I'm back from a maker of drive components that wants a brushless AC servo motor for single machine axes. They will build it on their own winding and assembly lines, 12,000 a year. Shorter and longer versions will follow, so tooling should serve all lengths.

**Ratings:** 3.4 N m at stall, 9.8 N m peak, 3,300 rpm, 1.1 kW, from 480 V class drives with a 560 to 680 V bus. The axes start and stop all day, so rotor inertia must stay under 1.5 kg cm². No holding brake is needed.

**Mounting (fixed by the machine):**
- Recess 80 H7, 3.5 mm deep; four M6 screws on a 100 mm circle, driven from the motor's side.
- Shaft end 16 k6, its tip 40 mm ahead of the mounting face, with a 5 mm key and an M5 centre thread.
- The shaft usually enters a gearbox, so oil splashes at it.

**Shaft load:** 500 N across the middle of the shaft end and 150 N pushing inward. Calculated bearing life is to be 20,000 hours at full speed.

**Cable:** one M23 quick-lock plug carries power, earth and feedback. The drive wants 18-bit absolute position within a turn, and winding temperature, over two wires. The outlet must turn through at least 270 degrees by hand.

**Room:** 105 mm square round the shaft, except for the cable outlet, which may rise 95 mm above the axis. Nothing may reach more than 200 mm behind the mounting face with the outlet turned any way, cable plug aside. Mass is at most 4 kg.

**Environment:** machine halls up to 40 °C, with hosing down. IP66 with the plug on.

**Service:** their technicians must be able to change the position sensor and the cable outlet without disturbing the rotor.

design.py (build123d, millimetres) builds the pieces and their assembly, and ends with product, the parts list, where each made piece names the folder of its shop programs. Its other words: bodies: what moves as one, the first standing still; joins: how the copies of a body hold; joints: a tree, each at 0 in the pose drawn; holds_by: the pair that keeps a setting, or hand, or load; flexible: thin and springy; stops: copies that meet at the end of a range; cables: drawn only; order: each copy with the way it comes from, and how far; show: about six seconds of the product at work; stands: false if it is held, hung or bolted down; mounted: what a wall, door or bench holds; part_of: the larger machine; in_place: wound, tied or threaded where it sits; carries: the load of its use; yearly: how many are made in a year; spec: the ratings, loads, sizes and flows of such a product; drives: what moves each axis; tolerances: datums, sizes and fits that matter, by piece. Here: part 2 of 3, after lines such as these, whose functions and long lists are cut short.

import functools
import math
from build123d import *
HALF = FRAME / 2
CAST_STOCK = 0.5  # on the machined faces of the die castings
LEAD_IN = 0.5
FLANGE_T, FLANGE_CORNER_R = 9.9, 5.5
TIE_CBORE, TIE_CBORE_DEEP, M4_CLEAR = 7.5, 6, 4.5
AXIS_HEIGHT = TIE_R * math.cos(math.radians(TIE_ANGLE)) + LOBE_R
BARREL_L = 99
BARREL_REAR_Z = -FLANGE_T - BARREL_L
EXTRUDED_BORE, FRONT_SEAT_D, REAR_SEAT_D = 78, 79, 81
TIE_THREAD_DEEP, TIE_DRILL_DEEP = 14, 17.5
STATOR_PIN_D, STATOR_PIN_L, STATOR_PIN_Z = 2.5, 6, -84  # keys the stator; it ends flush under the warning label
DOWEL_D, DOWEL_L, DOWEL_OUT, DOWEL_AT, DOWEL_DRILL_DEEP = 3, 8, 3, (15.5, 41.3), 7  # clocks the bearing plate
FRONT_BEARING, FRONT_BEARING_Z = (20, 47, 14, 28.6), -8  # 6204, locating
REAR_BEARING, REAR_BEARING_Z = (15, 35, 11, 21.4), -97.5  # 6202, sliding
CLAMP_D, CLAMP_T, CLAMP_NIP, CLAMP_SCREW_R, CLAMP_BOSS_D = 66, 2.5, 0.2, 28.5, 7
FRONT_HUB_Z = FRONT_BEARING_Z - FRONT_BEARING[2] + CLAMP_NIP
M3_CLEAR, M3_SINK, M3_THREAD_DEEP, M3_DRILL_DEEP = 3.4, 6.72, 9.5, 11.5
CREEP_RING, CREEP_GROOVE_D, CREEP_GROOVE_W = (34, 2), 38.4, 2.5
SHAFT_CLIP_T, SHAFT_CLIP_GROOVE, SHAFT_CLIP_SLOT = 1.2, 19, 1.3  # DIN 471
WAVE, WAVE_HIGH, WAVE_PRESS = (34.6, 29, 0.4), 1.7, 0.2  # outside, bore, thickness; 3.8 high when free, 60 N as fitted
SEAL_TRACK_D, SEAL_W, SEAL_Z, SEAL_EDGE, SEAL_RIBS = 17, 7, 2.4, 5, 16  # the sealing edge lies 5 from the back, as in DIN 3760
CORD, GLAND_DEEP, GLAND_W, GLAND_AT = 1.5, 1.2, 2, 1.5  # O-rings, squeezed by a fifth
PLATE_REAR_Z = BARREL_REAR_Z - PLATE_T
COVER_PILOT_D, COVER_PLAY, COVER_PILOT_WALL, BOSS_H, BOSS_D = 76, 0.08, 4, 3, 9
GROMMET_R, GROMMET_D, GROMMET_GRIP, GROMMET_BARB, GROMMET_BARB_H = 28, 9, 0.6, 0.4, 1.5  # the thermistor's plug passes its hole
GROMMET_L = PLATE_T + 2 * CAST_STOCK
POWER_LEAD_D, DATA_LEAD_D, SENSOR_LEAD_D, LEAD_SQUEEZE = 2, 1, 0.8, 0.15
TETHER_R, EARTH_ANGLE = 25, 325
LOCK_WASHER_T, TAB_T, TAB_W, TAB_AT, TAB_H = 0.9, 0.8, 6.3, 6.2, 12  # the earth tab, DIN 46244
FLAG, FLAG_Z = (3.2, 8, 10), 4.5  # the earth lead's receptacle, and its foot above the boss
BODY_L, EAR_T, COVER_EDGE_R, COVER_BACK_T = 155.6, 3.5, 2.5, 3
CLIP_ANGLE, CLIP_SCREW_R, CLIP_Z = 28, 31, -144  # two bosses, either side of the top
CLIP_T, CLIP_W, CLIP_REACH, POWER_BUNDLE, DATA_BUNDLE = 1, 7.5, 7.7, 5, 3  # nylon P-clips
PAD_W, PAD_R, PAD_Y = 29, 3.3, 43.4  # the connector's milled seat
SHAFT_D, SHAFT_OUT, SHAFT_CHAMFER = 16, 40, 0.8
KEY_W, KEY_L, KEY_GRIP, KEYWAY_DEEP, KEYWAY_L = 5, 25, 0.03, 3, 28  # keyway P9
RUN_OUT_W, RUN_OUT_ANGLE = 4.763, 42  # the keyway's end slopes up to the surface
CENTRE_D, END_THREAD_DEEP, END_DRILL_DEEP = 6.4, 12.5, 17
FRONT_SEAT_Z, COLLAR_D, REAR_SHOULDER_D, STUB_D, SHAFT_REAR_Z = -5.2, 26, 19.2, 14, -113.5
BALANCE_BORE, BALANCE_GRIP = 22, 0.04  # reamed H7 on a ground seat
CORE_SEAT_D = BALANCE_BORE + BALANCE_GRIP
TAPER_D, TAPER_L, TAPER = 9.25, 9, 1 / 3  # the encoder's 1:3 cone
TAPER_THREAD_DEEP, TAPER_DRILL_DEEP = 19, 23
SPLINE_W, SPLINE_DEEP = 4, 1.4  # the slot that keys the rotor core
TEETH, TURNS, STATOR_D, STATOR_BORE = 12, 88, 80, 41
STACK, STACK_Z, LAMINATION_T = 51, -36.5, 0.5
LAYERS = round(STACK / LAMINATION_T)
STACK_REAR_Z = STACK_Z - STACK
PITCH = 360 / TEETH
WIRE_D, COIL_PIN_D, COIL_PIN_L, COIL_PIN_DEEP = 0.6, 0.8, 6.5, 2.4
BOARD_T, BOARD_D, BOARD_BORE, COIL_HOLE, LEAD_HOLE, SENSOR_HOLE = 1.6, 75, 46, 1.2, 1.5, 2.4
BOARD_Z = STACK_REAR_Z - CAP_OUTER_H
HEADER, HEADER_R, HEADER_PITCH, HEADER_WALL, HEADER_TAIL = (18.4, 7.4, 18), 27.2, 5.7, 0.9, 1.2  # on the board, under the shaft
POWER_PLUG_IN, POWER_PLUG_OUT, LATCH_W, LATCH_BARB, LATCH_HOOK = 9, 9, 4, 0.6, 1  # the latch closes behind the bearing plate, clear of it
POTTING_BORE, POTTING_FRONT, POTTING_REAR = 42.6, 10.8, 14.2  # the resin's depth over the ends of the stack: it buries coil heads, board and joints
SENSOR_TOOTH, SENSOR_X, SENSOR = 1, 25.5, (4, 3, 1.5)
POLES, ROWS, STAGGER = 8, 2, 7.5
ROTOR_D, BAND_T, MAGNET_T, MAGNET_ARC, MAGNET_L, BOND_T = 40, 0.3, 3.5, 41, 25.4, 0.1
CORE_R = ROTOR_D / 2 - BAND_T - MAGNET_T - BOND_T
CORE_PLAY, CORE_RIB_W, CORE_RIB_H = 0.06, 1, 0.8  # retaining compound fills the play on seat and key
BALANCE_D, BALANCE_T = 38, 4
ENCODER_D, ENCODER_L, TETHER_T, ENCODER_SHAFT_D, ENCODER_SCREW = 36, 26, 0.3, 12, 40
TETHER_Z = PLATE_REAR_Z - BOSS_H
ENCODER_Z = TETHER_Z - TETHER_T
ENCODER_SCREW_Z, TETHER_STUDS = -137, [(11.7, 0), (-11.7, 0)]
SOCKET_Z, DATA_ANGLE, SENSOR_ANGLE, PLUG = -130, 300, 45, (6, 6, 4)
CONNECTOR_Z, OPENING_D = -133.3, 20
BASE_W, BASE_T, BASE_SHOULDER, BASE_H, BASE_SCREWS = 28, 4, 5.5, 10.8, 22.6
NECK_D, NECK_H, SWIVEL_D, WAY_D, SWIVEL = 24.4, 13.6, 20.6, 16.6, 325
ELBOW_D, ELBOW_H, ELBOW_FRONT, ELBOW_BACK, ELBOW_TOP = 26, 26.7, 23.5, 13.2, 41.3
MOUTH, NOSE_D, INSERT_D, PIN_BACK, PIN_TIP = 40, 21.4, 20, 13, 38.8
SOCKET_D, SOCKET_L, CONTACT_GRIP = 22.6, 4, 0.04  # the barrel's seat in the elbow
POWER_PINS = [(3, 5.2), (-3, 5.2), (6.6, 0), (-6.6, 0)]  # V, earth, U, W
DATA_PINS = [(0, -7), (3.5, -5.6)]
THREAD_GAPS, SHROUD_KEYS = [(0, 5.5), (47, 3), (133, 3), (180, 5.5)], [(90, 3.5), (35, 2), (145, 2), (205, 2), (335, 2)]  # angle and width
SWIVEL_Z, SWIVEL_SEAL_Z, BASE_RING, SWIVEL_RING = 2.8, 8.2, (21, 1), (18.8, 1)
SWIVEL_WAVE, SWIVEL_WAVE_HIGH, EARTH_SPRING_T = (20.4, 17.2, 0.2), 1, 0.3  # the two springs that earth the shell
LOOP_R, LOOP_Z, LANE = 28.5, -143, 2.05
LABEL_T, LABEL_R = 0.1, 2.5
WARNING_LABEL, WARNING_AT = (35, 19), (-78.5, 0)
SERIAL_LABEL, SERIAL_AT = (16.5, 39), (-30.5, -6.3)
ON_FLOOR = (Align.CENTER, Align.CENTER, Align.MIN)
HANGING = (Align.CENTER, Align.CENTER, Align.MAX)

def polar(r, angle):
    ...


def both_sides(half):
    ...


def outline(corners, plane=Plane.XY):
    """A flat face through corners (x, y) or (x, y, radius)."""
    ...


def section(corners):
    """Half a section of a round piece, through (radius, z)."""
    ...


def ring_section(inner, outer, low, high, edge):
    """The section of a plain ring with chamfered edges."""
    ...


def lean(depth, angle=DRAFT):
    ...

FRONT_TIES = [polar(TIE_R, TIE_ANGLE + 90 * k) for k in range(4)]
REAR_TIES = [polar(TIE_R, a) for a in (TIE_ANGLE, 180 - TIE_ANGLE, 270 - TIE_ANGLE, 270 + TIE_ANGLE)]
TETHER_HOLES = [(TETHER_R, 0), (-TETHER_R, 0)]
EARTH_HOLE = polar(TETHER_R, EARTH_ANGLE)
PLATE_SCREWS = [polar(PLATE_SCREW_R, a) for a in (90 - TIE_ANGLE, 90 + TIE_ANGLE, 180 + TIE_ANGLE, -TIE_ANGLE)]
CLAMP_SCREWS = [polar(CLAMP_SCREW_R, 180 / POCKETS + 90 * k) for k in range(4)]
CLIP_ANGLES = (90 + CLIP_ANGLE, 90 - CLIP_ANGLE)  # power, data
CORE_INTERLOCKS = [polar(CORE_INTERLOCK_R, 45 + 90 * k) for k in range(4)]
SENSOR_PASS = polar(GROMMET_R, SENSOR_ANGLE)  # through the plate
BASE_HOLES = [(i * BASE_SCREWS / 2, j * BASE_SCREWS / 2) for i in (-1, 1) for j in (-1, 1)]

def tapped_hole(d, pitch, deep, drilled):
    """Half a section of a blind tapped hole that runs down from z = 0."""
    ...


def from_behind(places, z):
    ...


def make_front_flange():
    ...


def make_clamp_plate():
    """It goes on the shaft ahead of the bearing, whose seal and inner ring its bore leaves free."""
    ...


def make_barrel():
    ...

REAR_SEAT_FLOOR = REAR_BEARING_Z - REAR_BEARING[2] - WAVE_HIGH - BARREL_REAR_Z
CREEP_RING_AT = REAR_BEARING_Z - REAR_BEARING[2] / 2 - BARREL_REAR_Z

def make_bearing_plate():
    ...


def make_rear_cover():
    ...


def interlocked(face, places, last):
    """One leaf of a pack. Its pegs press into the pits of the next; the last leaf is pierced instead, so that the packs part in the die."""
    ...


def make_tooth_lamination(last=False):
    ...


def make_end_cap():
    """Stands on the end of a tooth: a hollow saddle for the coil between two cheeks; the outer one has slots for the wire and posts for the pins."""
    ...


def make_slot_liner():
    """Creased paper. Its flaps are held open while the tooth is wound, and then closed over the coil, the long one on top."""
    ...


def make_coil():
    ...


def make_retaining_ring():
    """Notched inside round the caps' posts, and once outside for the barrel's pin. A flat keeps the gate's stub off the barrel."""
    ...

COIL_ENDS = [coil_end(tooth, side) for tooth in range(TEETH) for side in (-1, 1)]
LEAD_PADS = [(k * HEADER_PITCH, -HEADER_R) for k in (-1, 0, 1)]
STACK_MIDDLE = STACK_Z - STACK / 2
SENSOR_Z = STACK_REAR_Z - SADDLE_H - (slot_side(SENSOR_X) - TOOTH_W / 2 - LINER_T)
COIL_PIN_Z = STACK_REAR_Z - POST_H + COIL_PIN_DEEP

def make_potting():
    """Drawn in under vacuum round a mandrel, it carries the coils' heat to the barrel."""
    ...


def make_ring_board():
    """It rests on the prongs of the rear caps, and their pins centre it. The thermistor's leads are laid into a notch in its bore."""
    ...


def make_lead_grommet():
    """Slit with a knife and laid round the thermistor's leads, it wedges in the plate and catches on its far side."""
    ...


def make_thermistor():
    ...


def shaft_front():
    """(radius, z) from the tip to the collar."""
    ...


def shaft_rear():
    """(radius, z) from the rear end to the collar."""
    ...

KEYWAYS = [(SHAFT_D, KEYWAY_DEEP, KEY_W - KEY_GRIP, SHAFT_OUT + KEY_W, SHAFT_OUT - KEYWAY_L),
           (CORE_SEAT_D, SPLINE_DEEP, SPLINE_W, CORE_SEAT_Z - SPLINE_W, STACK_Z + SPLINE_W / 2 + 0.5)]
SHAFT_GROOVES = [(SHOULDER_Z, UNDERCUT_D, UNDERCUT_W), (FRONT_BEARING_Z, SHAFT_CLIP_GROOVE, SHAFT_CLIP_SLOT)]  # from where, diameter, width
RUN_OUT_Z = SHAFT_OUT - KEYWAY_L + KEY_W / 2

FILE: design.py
def make_shaft():
    small = (TAPER_D - TAPER * TAPER_L) / 2
    with BuildPart() as shaft:
        revolve(section([(0, SHAFT_OUT), *shaft_front(), *shaft_rear()[::-1], (0, SHAFT_REAR_Z)]), Axis.Z)
        for z, d, width in SHAFT_GROOVES:
            with Locations((0, 0, z)):
                Cylinder(COLLAR_D / 2, width, align=ON_FLOOR, mode=Mode.SUBTRACT)
                Cylinder(d / 2, width, align=ON_FLOOR)
        centre_hole = revolve(tapped_hole(5, 0.8, END_THREAD_DEEP, END_DRILL_DEEP), Axis.Z, mode=Mode.PRIVATE)
        with Locations((0, 0, SHAFT_OUT)):
            add(centre_hole, mode=Mode.SUBTRACT)
            Cone(0, CENTRE_D / 2, lean(CENTRE_D / 2, 60), align=HANGING, mode=Mode.SUBTRACT)
        screw_hole = revolve(tapped_hole(4, 0.7, TAPER_THREAD_DEEP, TAPER_DRILL_DEEP), Axis.Z, mode=Mode.PRIVATE)
        with Locations(Location((0, 0, SHAFT_REAR_Z), (180, 0, 0))):
            add(screw_hole, mode=Mode.SUBTRACT)
            Cone(small, TAPER_D / 2, TAPER_L, align=HANGING, mode=Mode.SUBTRACT)
        for d, deep, width, start, end in KEYWAYS:
            with BuildSketch(Plane((0, d / 2 - deep, (start + end) / 2), x_dir=(0, 0, 1), z_dir=(0, 1, 0))):
                SlotOverall(abs(end - start), width)
            extrude(amount=deep + 0.1, mode=Mode.SUBTRACT)
        with BuildSketch(Plane((0, SHAFT_D / 2 - KEYWAY_DEEP, RUN_OUT_Z + KEY_W / 2), x_dir=(0, 0, 1), z_dir=(0, 1, 0))):
            SlotCenterToCenter(KEY_W, RUN_OUT_W)
        extrude(amount=KEY_W, dir=(0, *polar(1, RUN_OUT_ANGLE - 90)), mode=Mode.SUBTRACT)
    return shaft.part


def make_rotor_lamination(last=False):
    """Ribs space the magnets. The key tab lies half the stagger off a pole, so the second pack, turned over, gives the stagger."""
    with BuildSketch() as flat:
        Circle(CORE_R)
        with PolarLocations(CORE_R, POLES, start_angle=180 / POLES + STAGGER / 2):
            Rectangle(2 * CORE_RIB_H, CORE_RIB_W)
        Circle((CORE_SEAT_D + CORE_PLAY) / 2, mode=Mode.SUBTRACT)
        with Locations((0, CORE_SEAT_D / 2)):
            Rectangle(SPLINE_W - CORE_PLAY, 2 * (SPLINE_DEEP - 0.2))
    return interlocked(flat.sketch, CORE_INTERLOCKS, last)


def make_magnet(length=MAGNET_L):
    with BuildPart() as magnet:
        with BuildSketch(Plane.XZ.rotated((0, 0, -MAGNET_ARC / 2))):
            with Locations((CORE_R + BOND_T + MAGNET_T / 2, 0)):
                Rectangle(MAGNET_T, length)
        revolve(axis=Axis.Z, revolution_arc=MAGNET_ARC)
    return magnet.part


def row_place(row):
    return Location((0, 0, -(row + 0.5) * STACK / ROWS), (0, 0, (0.5 - row) * STAGGER))


def make_magnet_adhesive():
    """The bond line under the magnets, and what rises between them."""
    bed = make_magnet(STACK / ROWS)
    with BuildPart() as adhesive:
        Cylinder(ROTOR_D / 2 - BAND_T, STACK, align=HANGING)
        Hole(CORE_R)
        with Locations(*[row_place(row) for row in range(ROWS)]):
            with PolarLocations(0, POLES):
                add(bed, mode=Mode.SUBTRACT)
            with PolarLocations(CORE_R, POLES, start_angle=180 / POLES):
                Box(2 * CORE_RIB_H, CORE_RIB_W, STACK / ROWS, mode=Mode.SUBTRACT)
    return adhesive.part


def make_band():
    with BuildPart() as band:
        Cylinder(ROTOR_D / 2, STACK, align=HANGING)
        Hole(ROTOR_D / 2 - BAND_T)
    return band.part


def make_balance_ring():
    with BuildPart() as ring:
        revolve(ring_section(BALANCE_BORE / 2, BALANCE_D / 2, 0, BALANCE_T, LEAD_IN), Axis.Z)
    return ring.part


# ---------------------------------------------------------------- standard parts

def make_inner_ring(bore, outside, width, parting):
    with BuildPart() as ring:
        revolve(ring_section(bore / 2, parting / 2, 0, width, 0.5), Axis.Z)
        with Locations((0, 0, width / 2)):
            Torus((bore + outside) / 4, 0.3 * (outside - bore) / 2 + 0.02, mode=Mode.SUBTRACT)
    return ring.part


def make_outer_ring(bore, outside, width, parting):
    with BuildPart() as ring:
        revolve(ring_section(parting / 2 + 0.3, outside / 2, 0, width, 0.5), Axis.Z)
        with Locations((0, 0, width / 2)):
            Torus((bore + outside) / 4, 0.3 * (outside - bore) / 2)
    return ring.part


def make_shaft_circlip():
    inner, back, lug, hole, gap = SHAFT_CLIP_GROOVE / 2, 2.6, 4, 2, 3.6
    across = gap / 2 + lug / 2
    with BuildPart() as ring:
        with BuildSketch() as flat:
            with Locations((0, 0.2 * back)):
                Circle(inner + 0.8 * back)
            with Locations((-across, -0.6 * inner), (across, -0.6 * inner)):
                Rectangle(lug, inner + lug, align=(Align.CENTER, Align.MAX))
            Circle(inner + lug, mode=Mode.INTERSECT)
            Circle(inner, mode=Mode.SUBTRACT)
            Rectangle(gap, inner + 2 * lug, align=(Align.CENTER, Align.MAX), mode=Mode.SUBTRACT)
            fillet(flat.vertices(), 0.15 * back)
            down = math.sqrt((inner + lug - hole) ** 2 - across**2)
            with Locations((-across, -down), (across, -down)):
                Circle(hole / 2, mode=Mode.SUBTRACT)
        extrude(amount=SHAFT_CLIP_T)
    return ring.part


def make_wave_washer(outside, bore, thickness, high):
    wave = (high + WAVE_PRESS - thickness) / 2
    rims = [Edge.make_spline([(*polar(d / 2, a), wave + wave * math.cos(math.radians(3 * a))) for a in range(0, 360, 10)], periodic=True)
            for d in (bore, outside)]
    with BuildPart() as washer:
        extrude(Face.make_surface_from_curves(*rims), amount=thickness, dir=(0, 0, 1))
    return washer.part


def make_shaft_seal():
    """As fitted, its open side outward against the gearbox's oil."""
    lip, rim, web = SEAL_TRACK_D / 2, FRONT_BEARING[1] / 2, 1.2
    with BuildPart() as seal:
        serrations = [(rim - 3 - k - back, web + high) for k in range(7) for back, high in ((0, 0), (0.3, 0.4))]
        revolve(section([(lip + 1.8, 0), (rim - 0.5, 0), (rim, 0.8), (rim, SEAL_W, 0.4), (rim - 1.6, SEAL_W, 0.4), (rim - 1.8, web), *serrations,
                         (lip + 4.6, web), (lip + 4, 2.2, 0.4), (lip + 2.2, 2.4), (lip + 2, 3.6), (lip + 2, 5.2), (lip + 2.4, 5.5), (lip + 2.3, 6),
                         (lip + 0.9, 6), (lip, SEAL_EDGE + 0.15), (lip, SEAL_EDGE - 0.15), (lip + 1.3, 2)]), Axis.Z)
        with Locations((0, 0, SEAL_EDGE - 0.5)):
            Torus(lip + 2.3, 0.55)
        with BuildSketch(Plane.XY.offset(web)):
            with PolarLocations((lip + rim) / 2 + 1.3, SEAL_RIBS, start_angle=180 / SEAL_RIBS):
                Rectangle(rim - lip - 5, 3.8)
        extrude(amount=0.6)
    return seal.part


def make_key():
    with BuildPart() as key:
        Box(KEY_L, KEY_W, KEY_W, align=ON_FLOOR)
        chamfer(key.edges(), 0.3)
    return key.part


def make_o_ring(bore, cord):
    with BuildPart() as ring:
        Torus((bore + cord) / 2, cord / 2)
    return ring.part


def make_dowel(d, length):
    with BuildPart() as dowel:
        Cylinder(d / 2, length, align=ON_FLOOR)
        chamfer(dowel.edges().filter_by(GeomType.CIRCLE), 0.1 * d)
    return dowel.part


def make_coil_pin():
    """Pointed, so that it finds its hole in the board."""
    r = COIL_PIN_D / 2
    with BuildPart() as pin:
        revolve(section([(0, 0), (r - 0.1, 0), (r, -0.2), (r, 0.7 - COIL_PIN_L), (0.1, -COIL_PIN_L), (0, -COIL_PIN_L)]), Axis.Z)
    return pin.part


def make_countersunk_screw(length):
    with BuildPart() as screw:
        revolve(section([(0, -length), (1.2, -length), (1.5, 0.3 - length), (1.5, 1.5 - M3_SINK / 2), (M3_SINK / 2, 0), (0, 0)]), Axis.Z)
        with BuildSketch():
            RegularPolygon(1, 6, major_radius=False)
        extrude(amount=-1.3, mode=Mode.SUBTRACT)
    return screw.part


def make_tapping_screw(d=3.5, length=9.5, head=6.6, high=2.9):
    with BuildPart() as screw:
        revolve(section([(0, -length), (0.1 * d, -length), (d / 2, 0.8 * d - length), (d / 2, 0), (head / 2, 0), (head / 2, high, 1.2), (0, high)]),
                Axis.Z)
        with BuildSketch(Plane.XY.offset(high)):
            Rectangle(d, 0.8)
            Rectangle(0.8, d)
        extrude(amount=-1.6, mode=Mode.SUBTRACT)
    return screw.part


def make_cap_screw(d, length):
    (head, key), tip = {3: (5.5, 2.5), 4: (7, 3)}[d], 0.12 * d
    with BuildPart() as screw:
        revolve(section([(0, -length), (d / 2 - tip, -length), (d / 2, tip - length), (d / 2, 0), (head / 2, 0), (head / 2, 0.9 * d),
                         (head / 2 - 0.1 * d, d), (0, d)]), Axis.Z)
        with BuildSketch(Plane.XY.offset(d)):
            RegularPolygon(key / 2, 6, major_radius=False)
        extrude(amount=-0.55 * d, mode=Mode.SUBTRACT)
    return screw.part


def make_lock_washer():
    with BuildPart() as washer:
        Cylinder(3.8, LOCK_WASHER_T, align=ON_FLOOR)
        Hole(2.05)
        with Locations(Location((3.8, 0, LOCK_WASHER_T / 2), (30, 0, 0))):
            Box(3.8, 0.3, 4 * LOCK_WASHER_T, mode=Mode.SUBTRACT)
    return washer.part


def make_earth_terminal():
    """A ring under the earth screw, with its tab bent up."""
    with BuildPart() as terminal:
        bent = [(0, 0), (TAB_AT + TAB_T / 2, 0, 2 * TAB_T), (TAB_AT + TAB_T / 2, TAB_H), (TAB_AT - TAB_T / 2, TAB_H),
                (TAB_AT - TAB_T / 2, TAB_T, TAB_T), (0, TAB_T)]
        extrude(outline(bent, Plane.XZ), TAB_W / 2, both=True)
        Cylinder(4, TAB_T, align=ON_FLOOR)
        Hole(2.15)
    return terminal.part


def make_earth_plug():
    """A flag receptacle: the lead leaves its crimp sideways."""
    with BuildPart() as plug:
        Box(*FLAG, align=ON_FLOOR)
        fillet(plug.edges().filter_by(Axis.Z), 1)
        Box(TAB_T - CONTACT_GRIP, TAB_W - CONTACT_GRIP, TAB_H - FLAG_Z, align=ON_FLOOR, mode=Mode.SUBTRACT)
        with Locations(Plane((0, 0, FLAG[2]), z_dir=(0, 1, 0))):
            Cylinder(POWER_LEAD_D / 2 + 0.4, FLAG[1] + 2)
    return plug.part


def plug_section(play=0.0):
    """One corner is cut off, so that the plug goes in one way only."""
    x, y = HEADER[0] / 2 - HEADER_WALL - play, HEADER[1] / 2 - HEADER_WALL - play
    return outline([(-x, -y), (x, -y), (x, y - 1.8), (x - 1.8, y), (-x, y)])


def make_power_header():
    side, mouth = -HEADER[1] / 2, -HEADER[2]
    with BuildPart() as header:
        Box(*HEADER, align=HANGING)
        chamfer(header.edges().group_by(Axis.Z)[0], 0.4)
        extrude(Plane.XY.offset(mouth) * plug_section(), POWER_PLUG_IN, mode=Mode.SUBTRACT)
        extrude(outline([(side, mouth + 0.5), (side - LATCH_BARB, mouth + 1.8), (side, mouth + 1.8)], Plane.YZ), LATCH_W / 2, both=True)
        with GridLocations(HEADER_PITCH, 0, len(LEAD_PADS), 1):
            Cylinder(HEADER_TAIL / 2, BOARD_T, align=ON_FLOOR)
    return header.part


def make_power_plug():
    """Its origin is the header's mouth. The latch lies on the outer side, where a finger reaches it."""
    side, arm, catch = -HEADER[1] / 2, -HEADER[1] / 2 - LATCH_BARB - 0.1, 1.85
    latch = [(side + 1.5, -POWER_PLUG_OUT), (arm - 0.8, -POWER_PLUG_OUT), (arm - 0.8, catch + LATCH_HOOK), (side - 0.5, catch + LATCH_HOOK),
             (side - 0.1, catch + 0.2), (side - 0.1, catch), (arm, catch), (arm, 1.5 - POWER_PLUG_OUT), (side + 1.5, 1.5 - POWER_PLUG_OUT)]
    with BuildPart() as plug:
        extrude(Plane.XY.offset(-POWER_PLUG_OUT) * plug_section(0.05), POWER_PLUG_OUT + POWER_PLUG_IN)
        extrude(outline(latch, Plane.YZ), LATCH_W / 2, both=True)
        with Locations(Location((0, 0, -POWER_PLUG_OUT), (180, 0, 0))):
            with GridLocations(HEADER_PITCH, 0, len(LEAD_PADS), 1):
                Hole(POWER_LEAD_D / 2 + 0.2, 3)
    return plug.part


def make_lead_clip(bundle):
    """A P-clip drawn shut, about its screw."""
    r = bundle / 2 + CLIP_T
    with BuildPart() as clip:
        with BuildSketch(Plane.XZ):
            with Locations((-CLIP_REACH, r)):
                Circle(r)
            with Locations((-CLIP_REACH, 0)):
                Rectangle(CLIP_REACH + CLIP_W / 2, 2 * CLIP_T, align=(Align.MIN, Align.MIN))
            with Locations((-CLIP_REACH, r)):
                Circle(bundle / 2, mode=Mode.SUBTRACT)
        extrude(amount=CLIP_W / 2, both=True)
        fillet(clip.edges().filter_by(Axis.Z).group_by(Axis.X)[-1], 0.45 * CLIP_W)
        Hole(1.9)
    return clip.part


def make_label(length, height):
    with BuildPart() as label:
        with BuildSketch():
            RectangleRounded(length, height, LABEL_R)
        extrude(amount=LABEL_T)
    return label.part


# ---------------------------------------------------------------- encoder, a bought unit

def make_encoder_body():
    """The case round its board, light source and code disc, with sockets for the data pair and the thermistor."""
    r, back, room = ENCODER_D / 2, -ENCODER_L, ENCODER_SCREW_Z - ENCODER_Z - 0.3
    with BuildPart() as body:
        revolve(section([(ENCODER_SHAFT_D / 2 + 0.1, 0), (r - 5, 0), (r - 5, -1.5), (r - 0.5, -1.5), (r, -2), (r, back + 9), (r - 0.6, back + 9),
                         (r - 0.6, back, 1.5), (4, back), (4, room), (ENCODER_SHAFT_D / 2 + 0.1, room)]), Axis.Z)
        with Locations(*TETHER_STUDS):
            Cylinder(0.75, 1, align=ON_FLOOR)
        for angle in (DATA_ANGLE, SENSOR_ANGLE):
            with Locations(Location((*polar(r - 1, angle), SOCKET_Z - ENCODER_Z), (0, 0, angle))):
                Box(*PLUG, mode=Mode.SUBTRACT)
                with Locations((0, 0, PLUG[2] / 2)):
                    Box(PLUG[0], 1.2, 1.2, mode=Mode.SUBTRACT)
    return body.part


def make_encoder_tether():
    """Stiff against turning, soft along the shaft."""
    with BuildPart() as tether:
        with BuildSketch():
            Circle(ENCODER_D / 2 + 1.5)
            SlotCenterToCenter(2 * TETHER_R, 8)
            Circle(10, mode=Mode.SUBTRACT)
            for middle in (0, 180):
                SlotArc(Edge.make_circle(ENCODER_D / 2 - 2, start_angle=middle - 70, end_angle=middle + 70), 2, mode=Mode.SUBTRACT)
            with Locations(*TETHER_HOLES):
                Circle(1.7, mode=Mode.SUBTRACT)
            with Locations(*TETHER_STUDS):
                Circle(0.75, mode=Mode.SUBTRACT)
        extrude(amount=TETHER_T)
    return tether.part


def make_encoder_shaft():
    reach, back = TAPER_L - 1, ENCODER_SCREW_Z - SHAFT_REAR_Z
    with BuildPart() as shaft:
        revolve(section([(2.15, reach), ((TAPER_D - TAPER * reach) / 2, reach), (TAPER_D / 2, 0), (TAPER_D / 2, -1.5), (ENCODER_SHAFT_D / 2, -1.5),
                         (ENCODER_SHAFT_D / 2, back), (2.15, back)]), Axis.Z)
    return shaft.part


def make_encoder_plug():
    with BuildPart() as plug:
        Box(PLUG[0], PLUG[1] + CONTACT_GRIP, PLUG[2])
        with Locations((0, 0, PLUG[2] / 2)):
            Box(PLUG[0], 1.2, 1.2)
    return plug.part


# ---------------------------------------------------------------- connector, a bought unit

STOP_ARC = (360 - SWIVEL) / 2  # of the elbow's lug, and of the stop that it meets in the base
LUG = [(SWIVEL_D / 2 - 0.5, SWIVEL_Z + 1), (SWIVEL_D / 2 + 0.9, SWIVEL_Z + 1), (SWIVEL_D / 2 + 0.9, SWIVEL_Z + 3), (SWIVEL_D / 2 - 0.5, SWIVEL_Z + 3)]


def make_connector_base():
    r, floor = SWIVEL_D / 2 + 0.05, SWIVEL_Z - SWIVEL_WAVE_HIGH
    with BuildPart() as base:
        with BuildSketch():
            RectangleRounded(BASE_W, BASE_W, 3)
        extrude(amount=BASE_H)
        chamfer(base.edges().group_by(Axis.Z)[-1], 0.5)
        revolve(section([(BASE_W, BASE_SHOULDER), (16.8, BASE_SHOULDER), (14.6, BASE_H), (BASE_W, BASE_H)]), Axis.Z, mode=Mode.SUBTRACT)
        with Locations(*[(x, y, BASE_H) for x, y in BASE_HOLES]):
            CounterBoreHole(1.6, 3.1, BASE_H - BASE_T)
        revolve(section([(0, 0), (WAY_D / 2, 0), (WAY_D / 2, floor), (r, floor), (r, BASE_H), (0, BASE_H)]), Axis.Z,
                mode=Mode.SUBTRACT)
        track = [(r - 1, SWIVEL_Z + 0.9), (r + 0.95, SWIVEL_Z + 0.9), (r + 0.95, SWIVEL_Z + 3.1), (r - 1, SWIVEL_Z + 3.1)]
        revolve(outline(track, Plane.XZ.rotated((0, 0, STOP_ARC / 2 - 180))), Axis.Z, 360 - STOP_ARC, mode=Mode.SUBTRACT)
        revolve(section([(BASE_RING[0] / 2 - 0.15, 0), (BASE_RING[0] / 2 + 1.15, 0), (BASE_RING[0] / 2 + 1.15, 0.8), (BASE_RING[0] / 2 - 0.15, 0.8)]),
                Axis.Z, mode=Mode.SUBTRACT)
    return base.part


def make_connector_elbow():
    r, root, mouth = ELBOW_D / 2, SWIVEL_D / 2 - 0.75, Plane((0, 0, ELBOW_H), x_dir=(0, 1, 0), z_dir=(1, 0, 0))
    with BuildPart() as elbow:
        # the lying tube, its back narrowed to a flat lid with a raised spine
        with Locations(mouth.offset(-ELBOW_BACK)):
            Cylinder(r, ELBOW_BACK + ELBOW_FRONT, align=ON_FLOOR)
        extrude(outline(both_sides([(7.5, 14.5, 1.5), (7.5, ELBOW_TOP, 2.5)]), Plane.YZ.offset(-ELBOW_BACK)), ELBOW_BACK + ELBOW_FRONT / 2)
        extrude(outline([(-8, ELBOW_TOP), (ELBOW_FRONT / 2, ELBOW_H + 10), (ELBOW_FRONT / 2, ELBOW_TOP)], Plane.XZ), r, both=True, mode=Mode.SUBTRACT)
        with Locations(mouth):
            Cylinder(r, ELBOW_FRONT, align=ON_FLOOR)
        extrude(outline([(-8, ELBOW_H), (ELBOW_FRONT - 3, ELBOW_H), (ELBOW_FRONT - 3, ELBOW_H + r + 0.2), (-8, ELBOW_TOP - 0.1)], Plane.XZ), 3,
                both=True)
        for side in (-1, 1):
            extrude(outline([(-ELBOW_BACK, side * 7.8), (-5, side * (r + 0.2)), (-ELBOW_BACK, side * (r + 0.2))]), ELBOW_TOP, mode=Mode.SUBTRACT)
        # flutes above and below, spanner flats, and the slanting seam of the lid
        for angle, start in [(a, -4) for a in (33, 46, 59, 121, 134, 147)] + [(a, 12) for a in (209, 331)]:
            y, z = polar(r + 0.35, angle)
            with Locations(mouth * Pos(y, z, start)):
                Cylinder(0.9, ELBOW_FRONT - 2.5 - start, align=ON_FLOOR, mode=Mode.SUBTRACT)
        for side in (-1, 1):
            extrude(outline([(8.8, side * (r + 0.2)), (10, side * (r - 1)), (15, side * (r - 1)), (16.2, side * (r + 0.2))]), ELBOW_TOP,
                    mode=Mode.SUBTRACT)
        seam = extrude(outline([(-ELBOW_BACK, 33.8), (-7.5, 33.8), (13.5, 13), (13, 13), (-7.7, 33.4), (-ELBOW_BACK, 33.4)], Plane.XZ), ELBOW_D,
                       both=True, mode=Mode.PRIVATE)
        core = extrude(outline([(-ELBOW_BACK + 0.4, 7.4), (-4.9, r), (ELBOW_FRONT, r), (ELBOW_FRONT, -r), (-4.9, -r), (-ELBOW_BACK + 0.4, -7.4)]),
                       ELBOW_TOP, mode=Mode.PRIVATE)
        add(seam - (core & (mouth * Cylinder(r - 0.4, 2 * ELBOW_D, mode=Mode.PRIVATE))), mode=Mode.SUBTRACT)
        # the standing tube, its swivel with O-ring groove and stop lug
        revolve(section([(0, SWIVEL_Z), (SWIVEL_D / 2, SWIVEL_Z), (SWIVEL_D / 2, SWIVEL_SEAL_Z - 0.7), (root, SWIVEL_SEAL_Z - 0.7),
                         (root, SWIVEL_SEAL_Z + 0.7), (SWIVEL_D / 2, SWIVEL_SEAL_Z + 0.7), (SWIVEL_D / 2, BASE_H + 0.05), (NECK_D / 2, BASE_H + 0.05),
                         (NECK_D / 2, NECK_H - 0.3), (NECK_D / 2 - 0.3, NECK_H - 0.3), (NECK_D / 2 - 0.3, NECK_H), (r - 0.4, NECK_H),
                         (r - 0.7, ELBOW_H), (0, ELBOW_H)]), Axis.Z)
        revolve(outline(LUG, Plane.XZ.rotated((0, 0, -STOP_ARC / 2))), Axis.Z, STOP_ARC)
        # a finger behind the neck, and a dimple in its front
        with Locations((-ELBOW_BACK + 1, 0, BASE_H + 0.8)):
            Box(2, 4, NECK_H - BASE_H + 1, align=ON_FLOOR)
        with Locations((NECK_D / 2 + 0.8, 0, (BASE_H + NECK_H) / 2 - 0.1)):
            Sphere(1.3, mode=Mode.SUBTRACT)
        Cylinder(WAY_D / 2, ELBOW_H, align=ON_FLOOR, mode=Mode.SUBTRACT)
        with Locations(mouth.offset(-WAY_D / 2 - 0.5)):
            Cylinder(INSERT_D / 2 + 0.05, ELBOW_FRONT + WAY_D, align=ON_FLOOR, mode=Mode.SUBTRACT)
        with Locations(mouth.offset(ELBOW_FRONT)):
            Hole(SOCKET_D / 2, SOCKET_L)
    return elbow.part


def make_connector_barrel():
    """Along z from the elbow's face: collar, M23 x 1 thread with gaps and guide ribs for the quick lock, nose."""
    length, spigot_r, thread, crests = MOUTH - ELBOW_FRONT, (SOCKET_D + CONTACT_GRIP) / 2, 23 / 2, range(5, 12)
    with BuildPart() as barrel:
        revolve(section([(INSERT_D / 2, 0.2 - SOCKET_L), (spigot_r, 0.2 - SOCKET_L), (spigot_r, 0), (ELBOW_D / 2, 0),
                         (ELBOW_D / 2, 1.8, 0.8), (thread - 0.2, 1.8), (thread - 0.2, 3), (thread + 0.4, 3), (thread + 0.4, 4.4),
                         (thread - 0.5, 4.6),
                         *[p for z in crests for p in ((thread - 0.5, z), (thread, z + 0.35), (thread, z + 0.55), (thread - 0.5, z + 0.9))],
                         (NOSE_D / 2, 12.3), (NOSE_D / 2, length - 0.3), (NOSE_D / 2 - 0.3, length), (INSERT_D / 2, length)]), Axis.Z)
        for angle, width in THREAD_GAPS:
            with BuildSketch(Plane.XY.offset(4.7)):
                with PolarLocations(thread, 1, start_angle=angle):
                    Rectangle(3, width)
                    if angle % 180 == 0:
                        with Locations((-1, 0)):
                            Rectangle(1.6, 1, mode=Mode.SUBTRACT)
                Circle(NOSE_D / 2 + 0.05, mode=Mode.SUBTRACT)
            extrude(amount=7.6, mode=Mode.SUBTRACT)
    return barrel.part


def make_connector_insert():
    """Along z from the elbow's face: a chamber round each crimp cup, open at the earth pin for its spring, and the shroud with its keys."""
    length, r, floor, back = MOUTH - ELBOW_FRONT, (INSERT_D + CONTACT_GRIP) / 2, 5, PIN_BACK - ELBOW_FRONT - 1.5
    with BuildPart() as insert:
        revolve(section([(0, back), (r - 0.5, back), (r - 0.5, -6), (r, -6), (r, length), (INSERT_D / 2 - 1, length), (INSERT_D / 2 - 1, floor),
                         (0, floor)]), Axis.Z)
        with Locations((0, 0, floor)):
            for angle, width in SHROUD_KEYS:
                with PolarLocations(INSERT_D / 2 - 1.1, 1, start_angle=angle):
                    Box(1.2, width, length - floor - 0.3, align=ON_FLOOR)
        for places, d in ((POWER_PINS, 2), (DATA_PINS, 1)):
            with Locations(*places):
                Hole((d - CONTACT_GRIP) / 2)
            with Locations(*from_behind(places, back)):
                Hole(d / 2 + 0.5, -6 - back)
        with Locations((POWER_PINS[1][0] + 0.8, POWER_PINS[1][1] + 1.2, back)):
            Box(5.6, 6.4, -6 - back, align=ON_FLOOR, mode=Mode.SUBTRACT)
    return insert.part


def make_earth_spring():
    """Grips the earth pin's cup, and its bowed leg presses on the elbow's bore."""
    cup, bore = 1.4 - CONTACT_GRIP / 2, INSERT_D / 2 + 0.05
    with BuildPart() as spring:
        with BuildSketch(Plane.XY.offset(-9.5)):
            SlotArc(Edge.make_three_point_arc(polar(7.55, 120), polar(9.3, 112), polar(bore, 97)), EARTH_SPRING_T)
            with Locations(POWER_PINS[1]):
                Circle(cup + EARTH_SPRING_T)
                Circle(cup, mode=Mode.SUBTRACT)
        extrude(amount=3)
    return spring.part


def make_pin(d):
    """Along z from the elbow's face: crimp cup, shank and round tip."""
    back, tip = PIN_BACK - ELBOW_FRONT, PIN_TIP - ELBOW_FRONT
    with BuildPart() as pin:
        revolve(section([(0, back), (d / 2 + 0.4, back), (d / 2 + 0.4, -6), (d / 2, -6), (d / 2, tip, 0.45 * d), (0, tip)]), Axis.Z)
    return pin.part


# ---------------------------------------------------------------- places

MOTOR = Pos(0, 0, AXIS_HEIGHT) * Plane.YZ.location
CONNECTOR = Pos(CONNECTOR_Z, 0, AXIS_HEIGHT + PAD_Y)
CONNECTOR_MOUTH = CONNECTOR * Pos(ELBOW_FRONT, 0, ELBOW_H) * Plane.YZ.location
OVER = Rot(180, 0, 0)
GLAND_MIDDLE = GLAND_AT + GLAND_W / 2
HEADER_MOUTH_Z = BOARD_Z - BOARD_T - HEADER[2]


def at(z, turn=0, spot=(0, 0)):
    """A place on the motor: a station along the shaft, a spot across it, and a turn about it."""
    return MOTOR * Pos(*spot, z) * Rot(0, 0, turn)


def on_side(side, z, y):
    return MOTOR * Plane((side * HALF, y, z), x_dir=(0, 0, 1), z_dir=(side, 0, 0)).location


def core_place(row, layer):
    """Both packs begin at the middle of the stack."""
    return at(STACK_MIDDLE) * Rot(0, 180 * row, 0) * Pos(0, 0, layer * LAMINATION_T)


def magnet_place(row, pole):
    return at(STACK_Z, pole * 360 / POLES) * row_place(row)


def tooth_place(tooth, layer):
    return at(STACK_REAR_Z + layer * LAMINATION_T, tooth * PITCH)


def liner_place(tooth, side):
    return at(STACK_MIDDLE, tooth * PITCH) * Rot(90 - 90 * side, 0, 0)


def clip_place(angle):
    return at(CLIP_Z, angle, polar(CLIP_SCREW_R, angle))


def plug_place(angle):
    return at(SOCKET_Z, angle, polar(ENCODER_D / 2 - 1, angle))


EARTH = at(TETHER_Z, EARTH_ANGLE, EARTH_HOLE) * OVER
PACK = LAYERS // ROWS

if __name__ == "__main__":
    tooth_lamination, end_cap, retaining_ring = make_tooth_lamination(), make_end_cap(), make_retaining_ring()
    liner, coil, warning_label = make_slot_liner(), make_coil(), make_label(*WARNING_LABEL)
    rotor_lamination, balance_ring, magnet = make_rotor_lamination(), make_balance_ring(), make_magnet()
    housing_screw, cover_screw = make_cap_screw(4, 16), make_cap_screw(4, 20)
    connector_screw, tether_screw = make_cap_screw(3, 10), make_cap_screw(3, 6)
    tooth_end, rotor_end, coil_pin = make_tooth_lamination(last=True), make_rotor_lamination(last=True), make_coil_pin()
    plate_screw, clamp_screw, clip_screw = make_cap_screw(3, 12), make_countersunk_screw(10), make_tapping_screw()
    power_pin, data_pin, plug = make_pin(2), make_pin(1), make_encoder_plug()
    assembly = Compound(children=[
        at(-FLANGE_T) * make_barrel(),  # Barrel-1
        at(0) * make_front_flange(),  # Front flange-1
        at(BARREL_REAR_Z) * make_bearing_plate(),  # Bearing plate-1
        at(PLATE_REAR_Z) * make_rear_cover(),  # Rear cover-1
        *[at(-TIE_CBORE_DEEP, 0, spot) * housing_screw for spot in FRONT_TIES],  # Housing screw
        *[at(PLATE_REAR_Z - EAR_T, 0, spot) * OVER * cover_screw for spot in REAR_TIES],  # Cover screw
        at(-FLANGE_T - GLAND_MIDDLE) * make_o_ring(FRONT_SEAT_D - GLAND_DEEP - CORD, CORD),  # Flange O-ring-1
        at(BARREL_REAR_Z + GLAND_MIDDLE) * make_o_ring(REAR_SEAT_D - GLAND_DEEP - CORD, CORD),  # Plate O-ring-1
        at(PLATE_REAR_Z - GLAND_MIDDLE) * make_o_ring(COVER_PILOT_D - GLAND_DEEP - CORD, CORD),  # Cover O-ring-1
        *[at(PLATE_REAR_Z, 0, spot) * OVER * plate_screw for spot in PLATE_SCREWS],  # Plate screw
        at(BARREL_REAR_Z - DOWEL_OUT, 0, DOWEL_AT) * make_dowel(DOWEL_D, DOWEL_L),  # Plate dowel-1

        on_side(1, STATOR_PIN_Z, 0) * OVER * make_dowel(STATOR_PIN_D, STATOR_PIN_L),  # Stator pin-1
        *[tooth_place(tooth, layer) * tooth_lamination for tooth in range(TEETH) for layer in range(LAYERS - 1)],  # Tooth lamination
        *[tooth_place(tooth, LAYERS - 1) * tooth_end for tooth in range(TEETH)],  # Tooth end lamination
        *[place * end_cap for tooth in range(TEETH) for place in (at(STACK_Z, tooth * PITCH), at(STACK_REAR_Z, tooth * PITCH) * OVER)],  # End cap
        *[liner_place(tooth, side) * liner for tooth in range(TEETH) for side in (1, -1)],  # Slot liner
        *[at(STACK_MIDDLE, tooth * PITCH) * coil for tooth in range(TEETH)],  # Coil
        *[at(COIL_PIN_Z, 0, spot) * coil_pin for spot in COIL_ENDS],  # Coil pin
        *[place * retaining_ring for place in (at(STACK_Z), at(STACK_REAR_Z) * OVER)],  # Retaining ring
        at(STACK_MIDDLE) * make_potting(),  # Potting-1
        at(BOARD_Z - BOARD_T) * make_ring_board(),  # Ring board-1
        at(BOARD_Z - BOARD_T, 0, (0, -HEADER_R)) * make_power_header(),  # Power header-1
        at(HEADER_MOUTH_Z, 0, (0, -HEADER_R)) * make_power_plug(),  # Power plug-1
        at(SENSOR_Z, SENSOR_TOOTH * PITCH, polar(SENSOR_X, SENSOR_TOOTH * PITCH)) * Rot(0, PITCH / 2, 0) * OVER * make_thermistor(),  # Thermistor-1
        at(0) * make_shaft(),  # Shaft-1
        at(SHAFT_OUT - LEAD_IN - KEY_L / 2) * Plane((0, SHAFT_D / 2 - KEYWAY_DEEP, 0), x_dir=(0, 0, 1), z_dir=(0, 1, 0)).location * make_key(),  # Key-1
        *[core_place(row, layer) * rotor_lamination for row in range(ROWS) for layer in range(PACK - 1)],  # Rotor lamination
        *[core_place(row, PACK - 1) * rotor_end for row in range(ROWS)],  # Rotor end lamination
        *[magnet_place(row, pole) * magnet for row in range(ROWS) for pole in range(0, POLES, 2)],  # North magnet
        *[magnet_place(row, pole) * magnet for row in range(ROWS) for pole in range(1, POLES, 2)],  # South magnet
        at(STACK_Z) * make_magnet_adhesive(),  # Magnet adhesive-1
        at(STACK_Z) * make_band(),  # Rotor band-1
        *[at(z) * balance_ring for z in (STACK_Z, STACK_REAR_Z - BALANCE_T)],  # Balance ring
        at(FRONT_BEARING_Z - FRONT_BEARING[2]) * make_inner_ring(*FRONT_BEARING),  # Front bearing inner ring-1
        at(FRONT_BEARING_Z - FRONT_BEARING[2]) * make_outer_ring(*FRONT_BEARING),  # Front bearing outer ring-1
        at(REAR_BEARING_Z - REAR_BEARING[2]) * make_inner_ring(*REAR_BEARING),  # Rear bearing inner ring-1
        at(REAR_BEARING_Z - REAR_BEARING[2]) * make_outer_ring(*REAR_BEARING),  # Rear bearing outer ring-1
        at(FRONT_HUB_Z - CLAMP_NIP - CLAMP_T) * make_clamp_plate(),  # Clamp plate-1
        *[at(FRONT_HUB_Z - CLAMP_NIP - CLAMP_T, 0, spot) * OVER * clamp_screw for spot in CLAMP_SCREWS],  # Clamp screw
        at(FRONT_BEARING_Z) * make_shaft_circlip(),  # Shaft circlip-1
        at(BARREL_REAR_Z + REAR_SEAT_FLOOR) * make_wave_washer(*WAVE, WAVE_HIGH),  # Wave spring washer-1
        at(BARREL_REAR_Z + CREEP_RING_AT) * make_o_ring((CREEP_GROOVE_D + REAR_BEARING[1]) / 2 - CREEP_RING[1], CREEP_RING[1]),  # Bearing O-ring-1
        at(PLATE_REAR_Z - CAST_STOCK, 0, SENSOR_PASS) * OVER * make_lead_grommet(),  # Lead grommet-1
        at(SEAL_Z - SEAL_W) * make_shaft_seal(),  # Shaft seal-1
        at(ENCODER_Z) * make_encoder_body(),  # Encoder body-1
        at(ENCODER_Z) * make_encoder_tether(),  # Encoder tether-1
        at(SHAFT_REAR_Z) * make_encoder_shaft(),  # Encoder shaft-1
        at(ENCODER_SCREW_Z) * OVER * make_cap_screw(4, ENCODER_SCREW),  # Encoder screw-1
        *[at(ENCODER_Z, 0, spot) * OVER * tether_screw for spot in TETHER_HOLES],  # Tether screw
        *[plug_place(angle) * plug for angle in (DATA_ANGLE, SENSOR_ANGLE)],  # Encoder plug
        EARTH * make_earth_terminal(),  # Earth terminal-1
        EARTH * Pos(0, 0, TAB_T) * make_lock_washer(),  # Lock washer-1
        EARTH * Pos(0, 0, TAB_T + LOCK_WASHER_T) * make_cap_screw(4, 8),  # Earth screw-1
        EARTH * Pos(TAB_AT, 0, FLAG_Z) * make_earth_plug(),  # Earth plug-1
        clip_place(CLIP_ANGLES[0]) * make_lead_clip(POWER_BUNDLE),  # Power lead clip-1
        clip_place(CLIP_ANGLES[1]) * make_lead_clip(DATA_BUNDLE),  # Data lead clip-1
        *[clip_place(angle) * Pos(0, 0, 2 * CLIP_T) * clip_screw for angle in CLIP_ANGLES],  # Clip screw
        CONNECTOR * make_connector_base(),  # Connector base-1
        CONNECTOR * make_connector_elbow(),  # Connector elbow-1
        CONNECTOR_MOUTH * make_connector_barrel(),  # Connector barrel-1
        CONNECTOR_MOUTH * make_connector_insert(),  # Connector insert-1
        *[CONNECTOR_MOUTH * Pos(*spot) * power_pin for spot in POWER_PINS],  # Power pin
        *[CONNECTOR_MOUTH * Pos(*spot) * data_pin for spot in DATA_PINS],  # Data pin
        CONNECTOR_MOUTH * make_earth_spring(),  # Earth spring-1
        CONNECTOR * Pos(0, 0, SWIVEL_Z - SWIVEL_WAVE_HIGH) * make_wave_washer(*SWIVEL_WAVE, SWIVEL_WAVE_HIGH),  # Swivel spring-1
        CONNECTOR * Pos(0, 0, 0.4) * make_o_ring(*BASE_RING),  # Base O-ring-1
        CONNECTOR * Pos(0, 0, SWIVEL_SEAL_Z) * make_o_ring(*SWIVEL_RING),  # Swivel O-ring-1
        *[CONNECTOR * Pos(*spot, BASE_T) * connector_screw for spot in BASE_HOLES],  # Connector screw
        *[on_side(side, *WARNING_AT) * warning_label for side in (-1, 1)],  # Warning label
        on_side(-1, *SERIAL_AT) * make_label(*SERIAL_LABEL),  # Serial label-1
    ])


# ---------------------------------------------------------------- product

def copies(piece, count, first=1):
    return [f"{piece}-{k}" for k in range(first, first + count)]


def spot(z, x=0, y=0):
    """A point of the motor in the product's frame."""
    return [z, x, AXIS_HEIGHT + y]


FORWARD, REARWARD, UP, DOWN = [1, 0, 0], [-1, 0, 0], [0, 0, 1], [0, 0, -1]


def outward(angle):
    return [0, *polar(1, angle)]


def put(what, way, travel):
    return {"put": what if isinstance(what, list) else [what], "from": way, "travel": travel}


def pack_of(piece, k, leaves):
    """A pack's leaves in the order in which the die stacks them, the pierced one first."""
    return [f"{piece} end lamination-{k + 1}", *copies(f"{piece} lamination", leaves - 1, k * (leaves - 1) + 1)[::-1]]


def stacked(name, leaves, way):
    """This is done in the stamping die, which gives out whole packs."""
    return {"group": name, "steps": [{"put": leaves[:1]}, *[put(leaf, way, 5) for leaf in leaves[1:]]]}


TOOTH_PACKS, CORE_PACKS = [pack_of("Tooth", k, LAYERS) for k in range(TEETH)], [pack_of("Rotor", row, PACK) for row in range(ROWS)]


def wound_tooth(k):
    return {"group": f"tooth {k + 1}", "steps": [
        {"put": [f"@tooth pack {k + 1}"]}, put(f"End cap-{2 * k + 1}", FORWARD, 10), put(f"End cap-{2 * k + 2}", REARWARD, 10),
        put(copies("Coil pin", 2, 2 * k + 1), REARWARD, 10),
        put(f"Slot liner-{2 * k + 1}", outward(k * PITCH + 90), 15), put(f"Slot liner-{2 * k + 2}", outward(k * PITCH - 90), 15),
        {"put": [f"Coil-{k + 1}"], "in_place": "wound"}]}


def tooth_joins(k):
    """Adhesive holds the pegs, and the potting resin the liners and the coil."""
    (front, *_, rear), coil_copy = TOOTH_PACKS[k], f"Coil-{k + 1}"
    return [[f"End cap-{2 * k + 1}", front, "glue"], [f"End cap-{2 * k + 2}", rear, "glue"],
            ["Retaining ring-1", front, "glue"], ["Retaining ring-2", rear, "glue"],
            [coil_copy, "Potting-1", "glue"],
            *[[coil_copy, part, "glue"] for part in copies("Slot liner", 2, 2 * k + 1) + copies("End cap", 2, 2 * k + 1)],
            *[[pin, part, how] for pin in copies("Coil pin", 2, 2 * k + 1)
              for part, how in ((f"End cap-{2 * k + 2}", "press"), (coil_copy, "solder"), ("Ring board-1", "solder"))]]


CORE = [leaf for pack in CORE_PACKS for leaf in pack]
# Round each row north and south alternate, and like poles stand behind each other.
MAGNETS = [f"{pole} magnet-{k + 1}" for k in range(ROWS * POLES // 2) for pole in ("North", "South")]
MAGNET = "neodymium arc magnet N45SH, R19.7 x R16.2 x 25.4, 41 degrees, nickel plated, magnetised through its thickness"
FRONT_RINGS, REAR_RINGS = [[f"{end} bearing {ring} ring-1" for ring in ("inner", "outer")] for end in ("Front", "Rear")]
SWIVELLING = ["Connector elbow-1", "Connector barrel-1", "Connector insert-1", "Swivel O-ring-1", "Earth spring-1", *copies("Power pin", 4),
              *copies("Data pin", 2)]
ENCODER = "absolute encoder 36 mm, single-turn 18 bit, two-wire digital link, 7-12 V 0.15 A, 1:3 taper shaft"
RECEPTACLE = "M23 angled swivel receptacle, quick lock, 4 power pins 630 V 30 A and 2 data pins, earthed shell, IP66, with leads"
BLACK = "#1c1d1f paint"


def in_connector(x, y, z):
    return [CONNECTOR_Z + x, y, AXIS_HEIGHT + PAD_Y + z]


def from_pin(pin, down):
    """From a pin's crimp cup round the elbow, to a spot in the swivel's bore."""
    return [["connector", in_connector(PIN_BACK, pin[0], ELBOW_H + pin[1]), REARWARD], ["connector", in_connector(*down, NECK_H - 2), DOWN],
            ["stator", in_connector(*down, -4), DOWN]]


def on_loop(r, angle, z, way, forward=0, out=0):
    """A point of a lead that runs round the encoder, counter-clockwise (way 1) or clockwise (-1), and forward and outward by those slopes."""
    return ["stator", spot(z, *polar(r, angle)), [forward, *[a + b for a, b in zip(polar(way, angle + 90), polar(out, angle))]]]


def through_clip(angle, bundle, way, out, ahead):
    """In and out of a clip, so far outward and forward of its middle."""
    (x, y), (u, v) = polar(CLIP_SCREW_R - CLIP_REACH + out, angle), polar(way, angle + 90)
    return [["stator", spot(CLIP_Z + CLIP_T + bundle / 2 + ahead, x + end * u, y + end * v), [0, u, v]] for end in (-CLIP_W / 2, CLIP_W / 2)]


def power_bundle(pin, down, out, ahead):
    """The four leads lie two by two."""
    out, ahead = out * LANE / 2, ahead * LANE / 2
    return [*from_pin(pin, down), *through_clip(CLIP_ANGLES[0], POWER_BUNDLE, 1, out, ahead), on_loop(LOOP_R + out, 180, LOOP_Z + ahead, 1),
            on_loop(LOOP_R + out, 220, LOOP_Z + 2 + ahead, 1, 0.15)]


def phase_lead(pad, colour, *way):
    return {"d": POWER_LEAD_D, "finish": f"{colour} plastic", "through": [
        *power_bundle(*way), *[on_loop(LOOP_R + LANE, 255, LOOP_Z + 5, 1, 0.3)] * (pad == 2),
        *[["stator", spot(HEADER_MOUTH_Z - POWER_PLUG_OUT + inside, *LEAD_PADS[pad]), FORWARD] for inside in (-1, 3)]]}


def earth_lead(*way):
    crimp = (EARTH * Pos(TAB_AT, FLAG[1] / 2 + 1, FLAG_Z + FLAG[2])).position
    return {"d": POWER_LEAD_D, "finish": "#6fae2a plastic", "through": [
        *power_bundle(*way), on_loop(LOOP_R + LANE, 270, LOOP_Z + 3, 1, 0.2), ["stator", list(crimp), outward(EARTH_ANGLE + 90)]]}


def in_plug(angle, side):
    (x, y), (u, v) = polar(ENCODER_D / 2 + 2, angle), polar(1.5 * side, angle + 90)
    return ["stator", spot(SOCKET_Z, x + u, y + v), outward(angle + 180)]


def data_lead(side, pin, down, colour):
    out = -0.55 * side
    return {"d": DATA_LEAD_D, "finish": f"{colour} plastic", "through": [
        *from_pin(pin, down), *through_clip(CLIP_ANGLES[1], DATA_BUNDLE, -1, out, 0), on_loop(LOOP_R + 2 + out, 0, LOOP_Z - 4, -1),
        on_loop(LOOP_R - 1.5 + out, DATA_ANGLE + 17, SOCKET_Z - 7, -1, 1.2), in_plug(DATA_ANGLE, side)]}


def sensor_lead(side):
    angle, aside = SENSOR_TOOTH * PITCH, side * SENSOR_LEAD_D / 2
    return {"d": SENSOR_LEAD_D, "finish": "white plastic", "through": [
        ["stator", spot(SENSOR_Z - 0.8, *polar(SENSOR_X + aside, angle + 3)), outward(angle + 90)],
        *[["stator", spot(z, *polar(SENSOR_X + aside, SENSOR_ANGLE)), REARWARD] for z in (BOARD_Z - BOARD_T / 2, STACK_REAR_Z - POTTING_REAR)],
        *[["stator", spot(PLATE_REAR_Z - CAST_STOCK + z, *polar(GROMMET_R + aside, SENSOR_ANGLE)), REARWARD] for z in (GROMMET_L + GROMMET_BARB_H, 0)],
        ["stator", spot(SOCKET_Z + 6, *polar(GROMMET_R + aside, SENSOR_ANGLE + 2 * side)), REARWARD], in_plug(SENSOR_ANGLE, side)]}


def tapped(d, pitch, places, z, deep):
    return [{"male": False, "d": d, "pitch": pitch, "from": [x, y, z], "to": [x, y, z + deep]} for x, y in places]


product = {
    "name": "AC servo motor, frame 100, two stacks",
    "yearly": 12000,
    "pieces": {
        "Barrel": {"folder": "barrel", "material": "aluminium 6063-T6", "finish": BLACK, "threads": [
            *tapped(4, 0.7, FRONT_TIES, 0, -TIE_THREAD_DEEP), *tapped(4, 0.7, REAR_TIES, -BARREL_L, TIE_THREAD_DEEP),
            *tapped(3, 0.5, PLATE_SCREWS, -BARREL_L, M3_THREAD_DEEP)]},
        "Front flange": {"folder": "front_flange", "material": "aluminium A380", "finish": "aluminium"},
        "Clamp plate": {"folder": "clamp_plate", "material": "structural steel S355", "finish": "zinc steel"},
        "Bearing plate": {"folder": "bearing_plate", "material": "aluminium A380", "finish": BLACK},
        "Rear cover": {"folder": "rear_cover", "material": "aluminium A380", "finish": BLACK},
        "Shaft": {"folder": "shaft", "material": "steel C45", "finish": "bright steel"},
        "Balance ring": {"folder": "balance_ring", "material": "brass C360", "finish": "brass"},
        "Tooth lamination": {"folder": "tooth_lamination", "material": "electrical steel M400-50A", "finish": "steel"},
        "Rotor lamination": {"folder": "rotor_lamination", "material": "electrical steel M400-50A", "finish": "steel"},
        "Tooth end lamination": {"folder": "tooth_end_lamination", "material": "electrical steel M400-50A", "finish": "steel"},
        "Rotor end lamination": {"folder": "rotor_end_lamination", "material": "electrical steel M400-50A", "finish": "steel"},
        "End cap": {"folder": "end_cap", "material": "PPS-GF40", "finish": "#d9cfb4 plastic"},
        "Retaining ring": {"folder": "retaining_ring", "material": "PPS-GF40", "finish": "#d9cfb4 plastic"},
        # The liner is a class F laminate, polyester film between two aramid papers
        "Slot liner": {"folder": "slot_liner", "material": "PET", "finish": "white plastic"},
        "Lead grommet": {"folder": "lead_grommet", "material": "silicone", "finish": "#a8452f rubber"},
        "Ring board": {"folder": "ring_board", "material": "FR4", "finish": "green plastic"},
        "Warning label": {"folder": "warning_label", "material": "PET", "finish": "white plastic"},
        "Serial label": {"folder": "serial_label", "material": "PET", "finish": "white plastic"},
        "Coil": {"bought": f"enamelled copper winding wire 0.6 mm, grade 2, class 200, 12.5 m for {TURNS} turns, 0.76 ohm", "material": "copper",
                 "finish": "copper", "grams": 32},
        "Coil pin": {"bought": "bobbin terminal pin 0.8 x 6.5, barbed, tinned", "material": "brass", "finish": "tin", "grams": 0.03},
        "Potting": {"bought": "heat-conducting epoxy resin for vacuum potting, class F", "material": "epoxy resin", "finish": "#b5772a plastic",
                    "grams": 76},
        "North magnet": {"bought": MAGNET + ", north outward, marked", "material": "neodymium", "finish": "nickel", "grams": 8.6},
        "South magnet": {"bought": MAGNET + ", south outward", "material": "neodymium", "finish": "nickel", "grams": 8.6},
        "Magnet adhesive": {"bought": "heat-curing epoxy resin for bonding magnets, 180 C", "material": "epoxy resin", "finish": "grey plastic",
                            "grams": 3},
        "Rotor band": {"bought": "glass-fibre banding tape with epoxy, 0.3 mm", "material": "glass fibre", "finish": "#c9c08a plastic", "grams": 3.6},
        "Thermistor": {"bought": "winding thermistor NTC 10 k, 200 C, in a double-insulating sleeve, with two leads", "material": "epoxy",
                       "finish": "black plastic",
                       "grams": 0.04},
        # Both bearings are sealed, greased for life, and of clearance C3.
        "Front bearing inner ring": {"bought": "BEARING 6204"},
        "Front bearing outer ring": {"bought": "BEARING 6204"},
        "Rear bearing inner ring": {"bought": "BEARING 6202"},
        "Rear bearing outer ring": {"bought": "BEARING 6202"},
        "Shaft circlip": {"bought": "shaft circlip DIN 471 20 x 1.2, groove 19 x 1.3", "material": "spring steel", "finish": "blackened spring steel",
                          "grams": 1.3},
        "Wave spring washer": {"bought": "wave spring washer for bearing 6202, 34.6 x 29 x 0.4, 3.8 high when free, 60 N at 1.7",
                               "material": "spring steel",
                               "finish": "bright steel", "grams": 0.9, "flexible": True},
        "Shaft seal": {"bought": "rotary shaft seal 17 x 47 x 7, type A, fkm", "material": "rubber FKM", "finish": "black rubber", "grams": 14},
        "Key": {"bought": "square-ended parallel key DIN6885 B 5 x 5 x 25, steel C45", "material": "steel C45", "finish": "bright steel",
                "grams": 4.9},
        "Flange O-ring": {"bought": "ORING 76x1.5", "material": "rubber FKM"},
        "Plate O-ring": {"bought": "ORING 78x1.5", "material": "rubber FKM"},
        "Cover O-ring": {"bought": "ORING 73x1.5", "material": "rubber FKM"},
        "Bearing O-ring": {"bought": "ORING 34x2", "material": "rubber FKM"},
        "Base O-ring": {"bought": "ORING 21x1", "material": "rubber FKM"},
        "Housing screw": {"bought": "ISO4762 M4x16", "finish": "blackened steel"},
        "Cover screw": {"bought": "ISO4762 M4x20", "finish": "blackened steel"},
        "Connector screw": {"bought": "ISO4762 M3x10", "finish": "blackened steel"},
        "Plate screw": {"bought": "ISO4762 M3x12"},
        "Clamp screw": {"bought": "ISO10642 M3x10"},
        "Clip screw": {"bought": "TAPPING 3.5x9.5"},
        "Plate dowel": {"bought": "ISO2338 3x8"},
        "Stator pin": {"bought": "ISO2338 2.5x6"},
        "Tether screw": {"bought": "ISO4762 M3x6"},
        "Encoder screw": {"bought": "ISO4762 M4x40"},
        "Earth screw": {"bought": "ISO4762 M4x8"},
        "Lock washer": {"bought": "spring lock washer M4, DIN 127 B, 4.1 x 7.6 x 0.9", "material": "zinc steel", "finish": "zinc steel",
                        "grams": 0.2},
        "Earth terminal": {"bought": "earth tab 6.3 x 0.8, bent 90 degrees, with ring lug M4", "material": "brass", "finish": "tin", "grams": 0.9},
        "Earth plug": {"bought": "locking flag receptacle 6.3 x 0.8, crimp terminal for 0.75 mm2", "material": "brass", "finish": "tin", "grams": 0.8},
        "Power header": {"bought": "keyed board header, 3 poles, 5.7 mm pitch, 600 V 20 A, sealed for potting", "material": "PA6-GF30 V0",
                         "finish": "black plastic", "grams": 3},
        "Power plug": {"bought": "keyed crimp plug with latch, 3 poles, 5.7 mm pitch, 600 V 20 A", "material": "PA6 V0", "finish": "black plastic",
                       "grams": 2.5},
        "Power lead clip": {"bought": "nylon P-clip 5 mm, 7.5 wide, heat stabilised", "material": "PA6", "finish": "black plastic", "grams": 0.3},
        "Data lead clip": {"bought": "nylon P-clip 3 mm, 7.5 wide, heat stabilised", "material": "PA6", "finish": "black plastic", "grams": 0.25},
        "Encoder body": {"bought": ENCODER, "material": "aluminium", "finish": "#2b4f8f plastic", "grams": 52},
        "Encoder tether": {"bought": ENCODER, "material": "stainless spring steel 301", "finish": "stainless steel", "grams": 2},
        "Encoder shaft": {"bought": ENCODER, "material": "stainless steel 303", "finish": "stainless steel", "grams": 19},
        "Encoder plug": {"bought": "keyed crimp plug, 2 poles, 2 mm pitch, 100 V 2 A", "material": "PA6", "finish": "white plastic", "grams": 0.2},
        "Connector base": {"bought": RECEPTACLE, "material": "zinc", "finish": BLACK, "grams": 17},
        "Connector elbow": {"bought": RECEPTACLE, "material": "zinc", "finish": BLACK, "grams": 62},
        "Connector barrel": {"bought": RECEPTACLE, "material": "brass", "finish": "nickel", "grams": 12},
        "Connector insert": {"bought": RECEPTACLE, "material": "PA6-GF30 V0", "finish": "#6e1a10 plastic", "grams": 5},
        "Power pin": {"bought": RECEPTACLE, "material": "brass", "finish": "gold", "grams": 0.7},
        "Data pin": {"bought": RECEPTACLE, "material": "brass", "finish": "gold", "grams": 0.2},
        "Earth spring": {"bought": RECEPTACLE, "material": "phosphor bronze", "finish": "tin", "grams": 0.1, "flexible": True},
        "Swivel spring": {"bought": RECEPTACLE, "material": "phosphor bronze", "finish": "tin", "grams": 0.2, "flexible": True},
        "Swivel O-ring": {"bought": RECEPTACLE, "material": "rubber FKM", "finish": "black rubber", "grams": 0.1},
    },
    "bodies": {
        "stator": ["Barrel-1"],
        "rotor": ["Shaft-1", "Key-1", *CORE, *MAGNETS, "Magnet adhesive-1", "Rotor band-1", *copies("Balance ring", 2), FRONT_RINGS[0], REAR_RINGS[0],
                  "Shaft circlip-1",
                  "Encoder shaft-1", "Encoder screw-1"],
        "connector": SWIVELLING,
    },
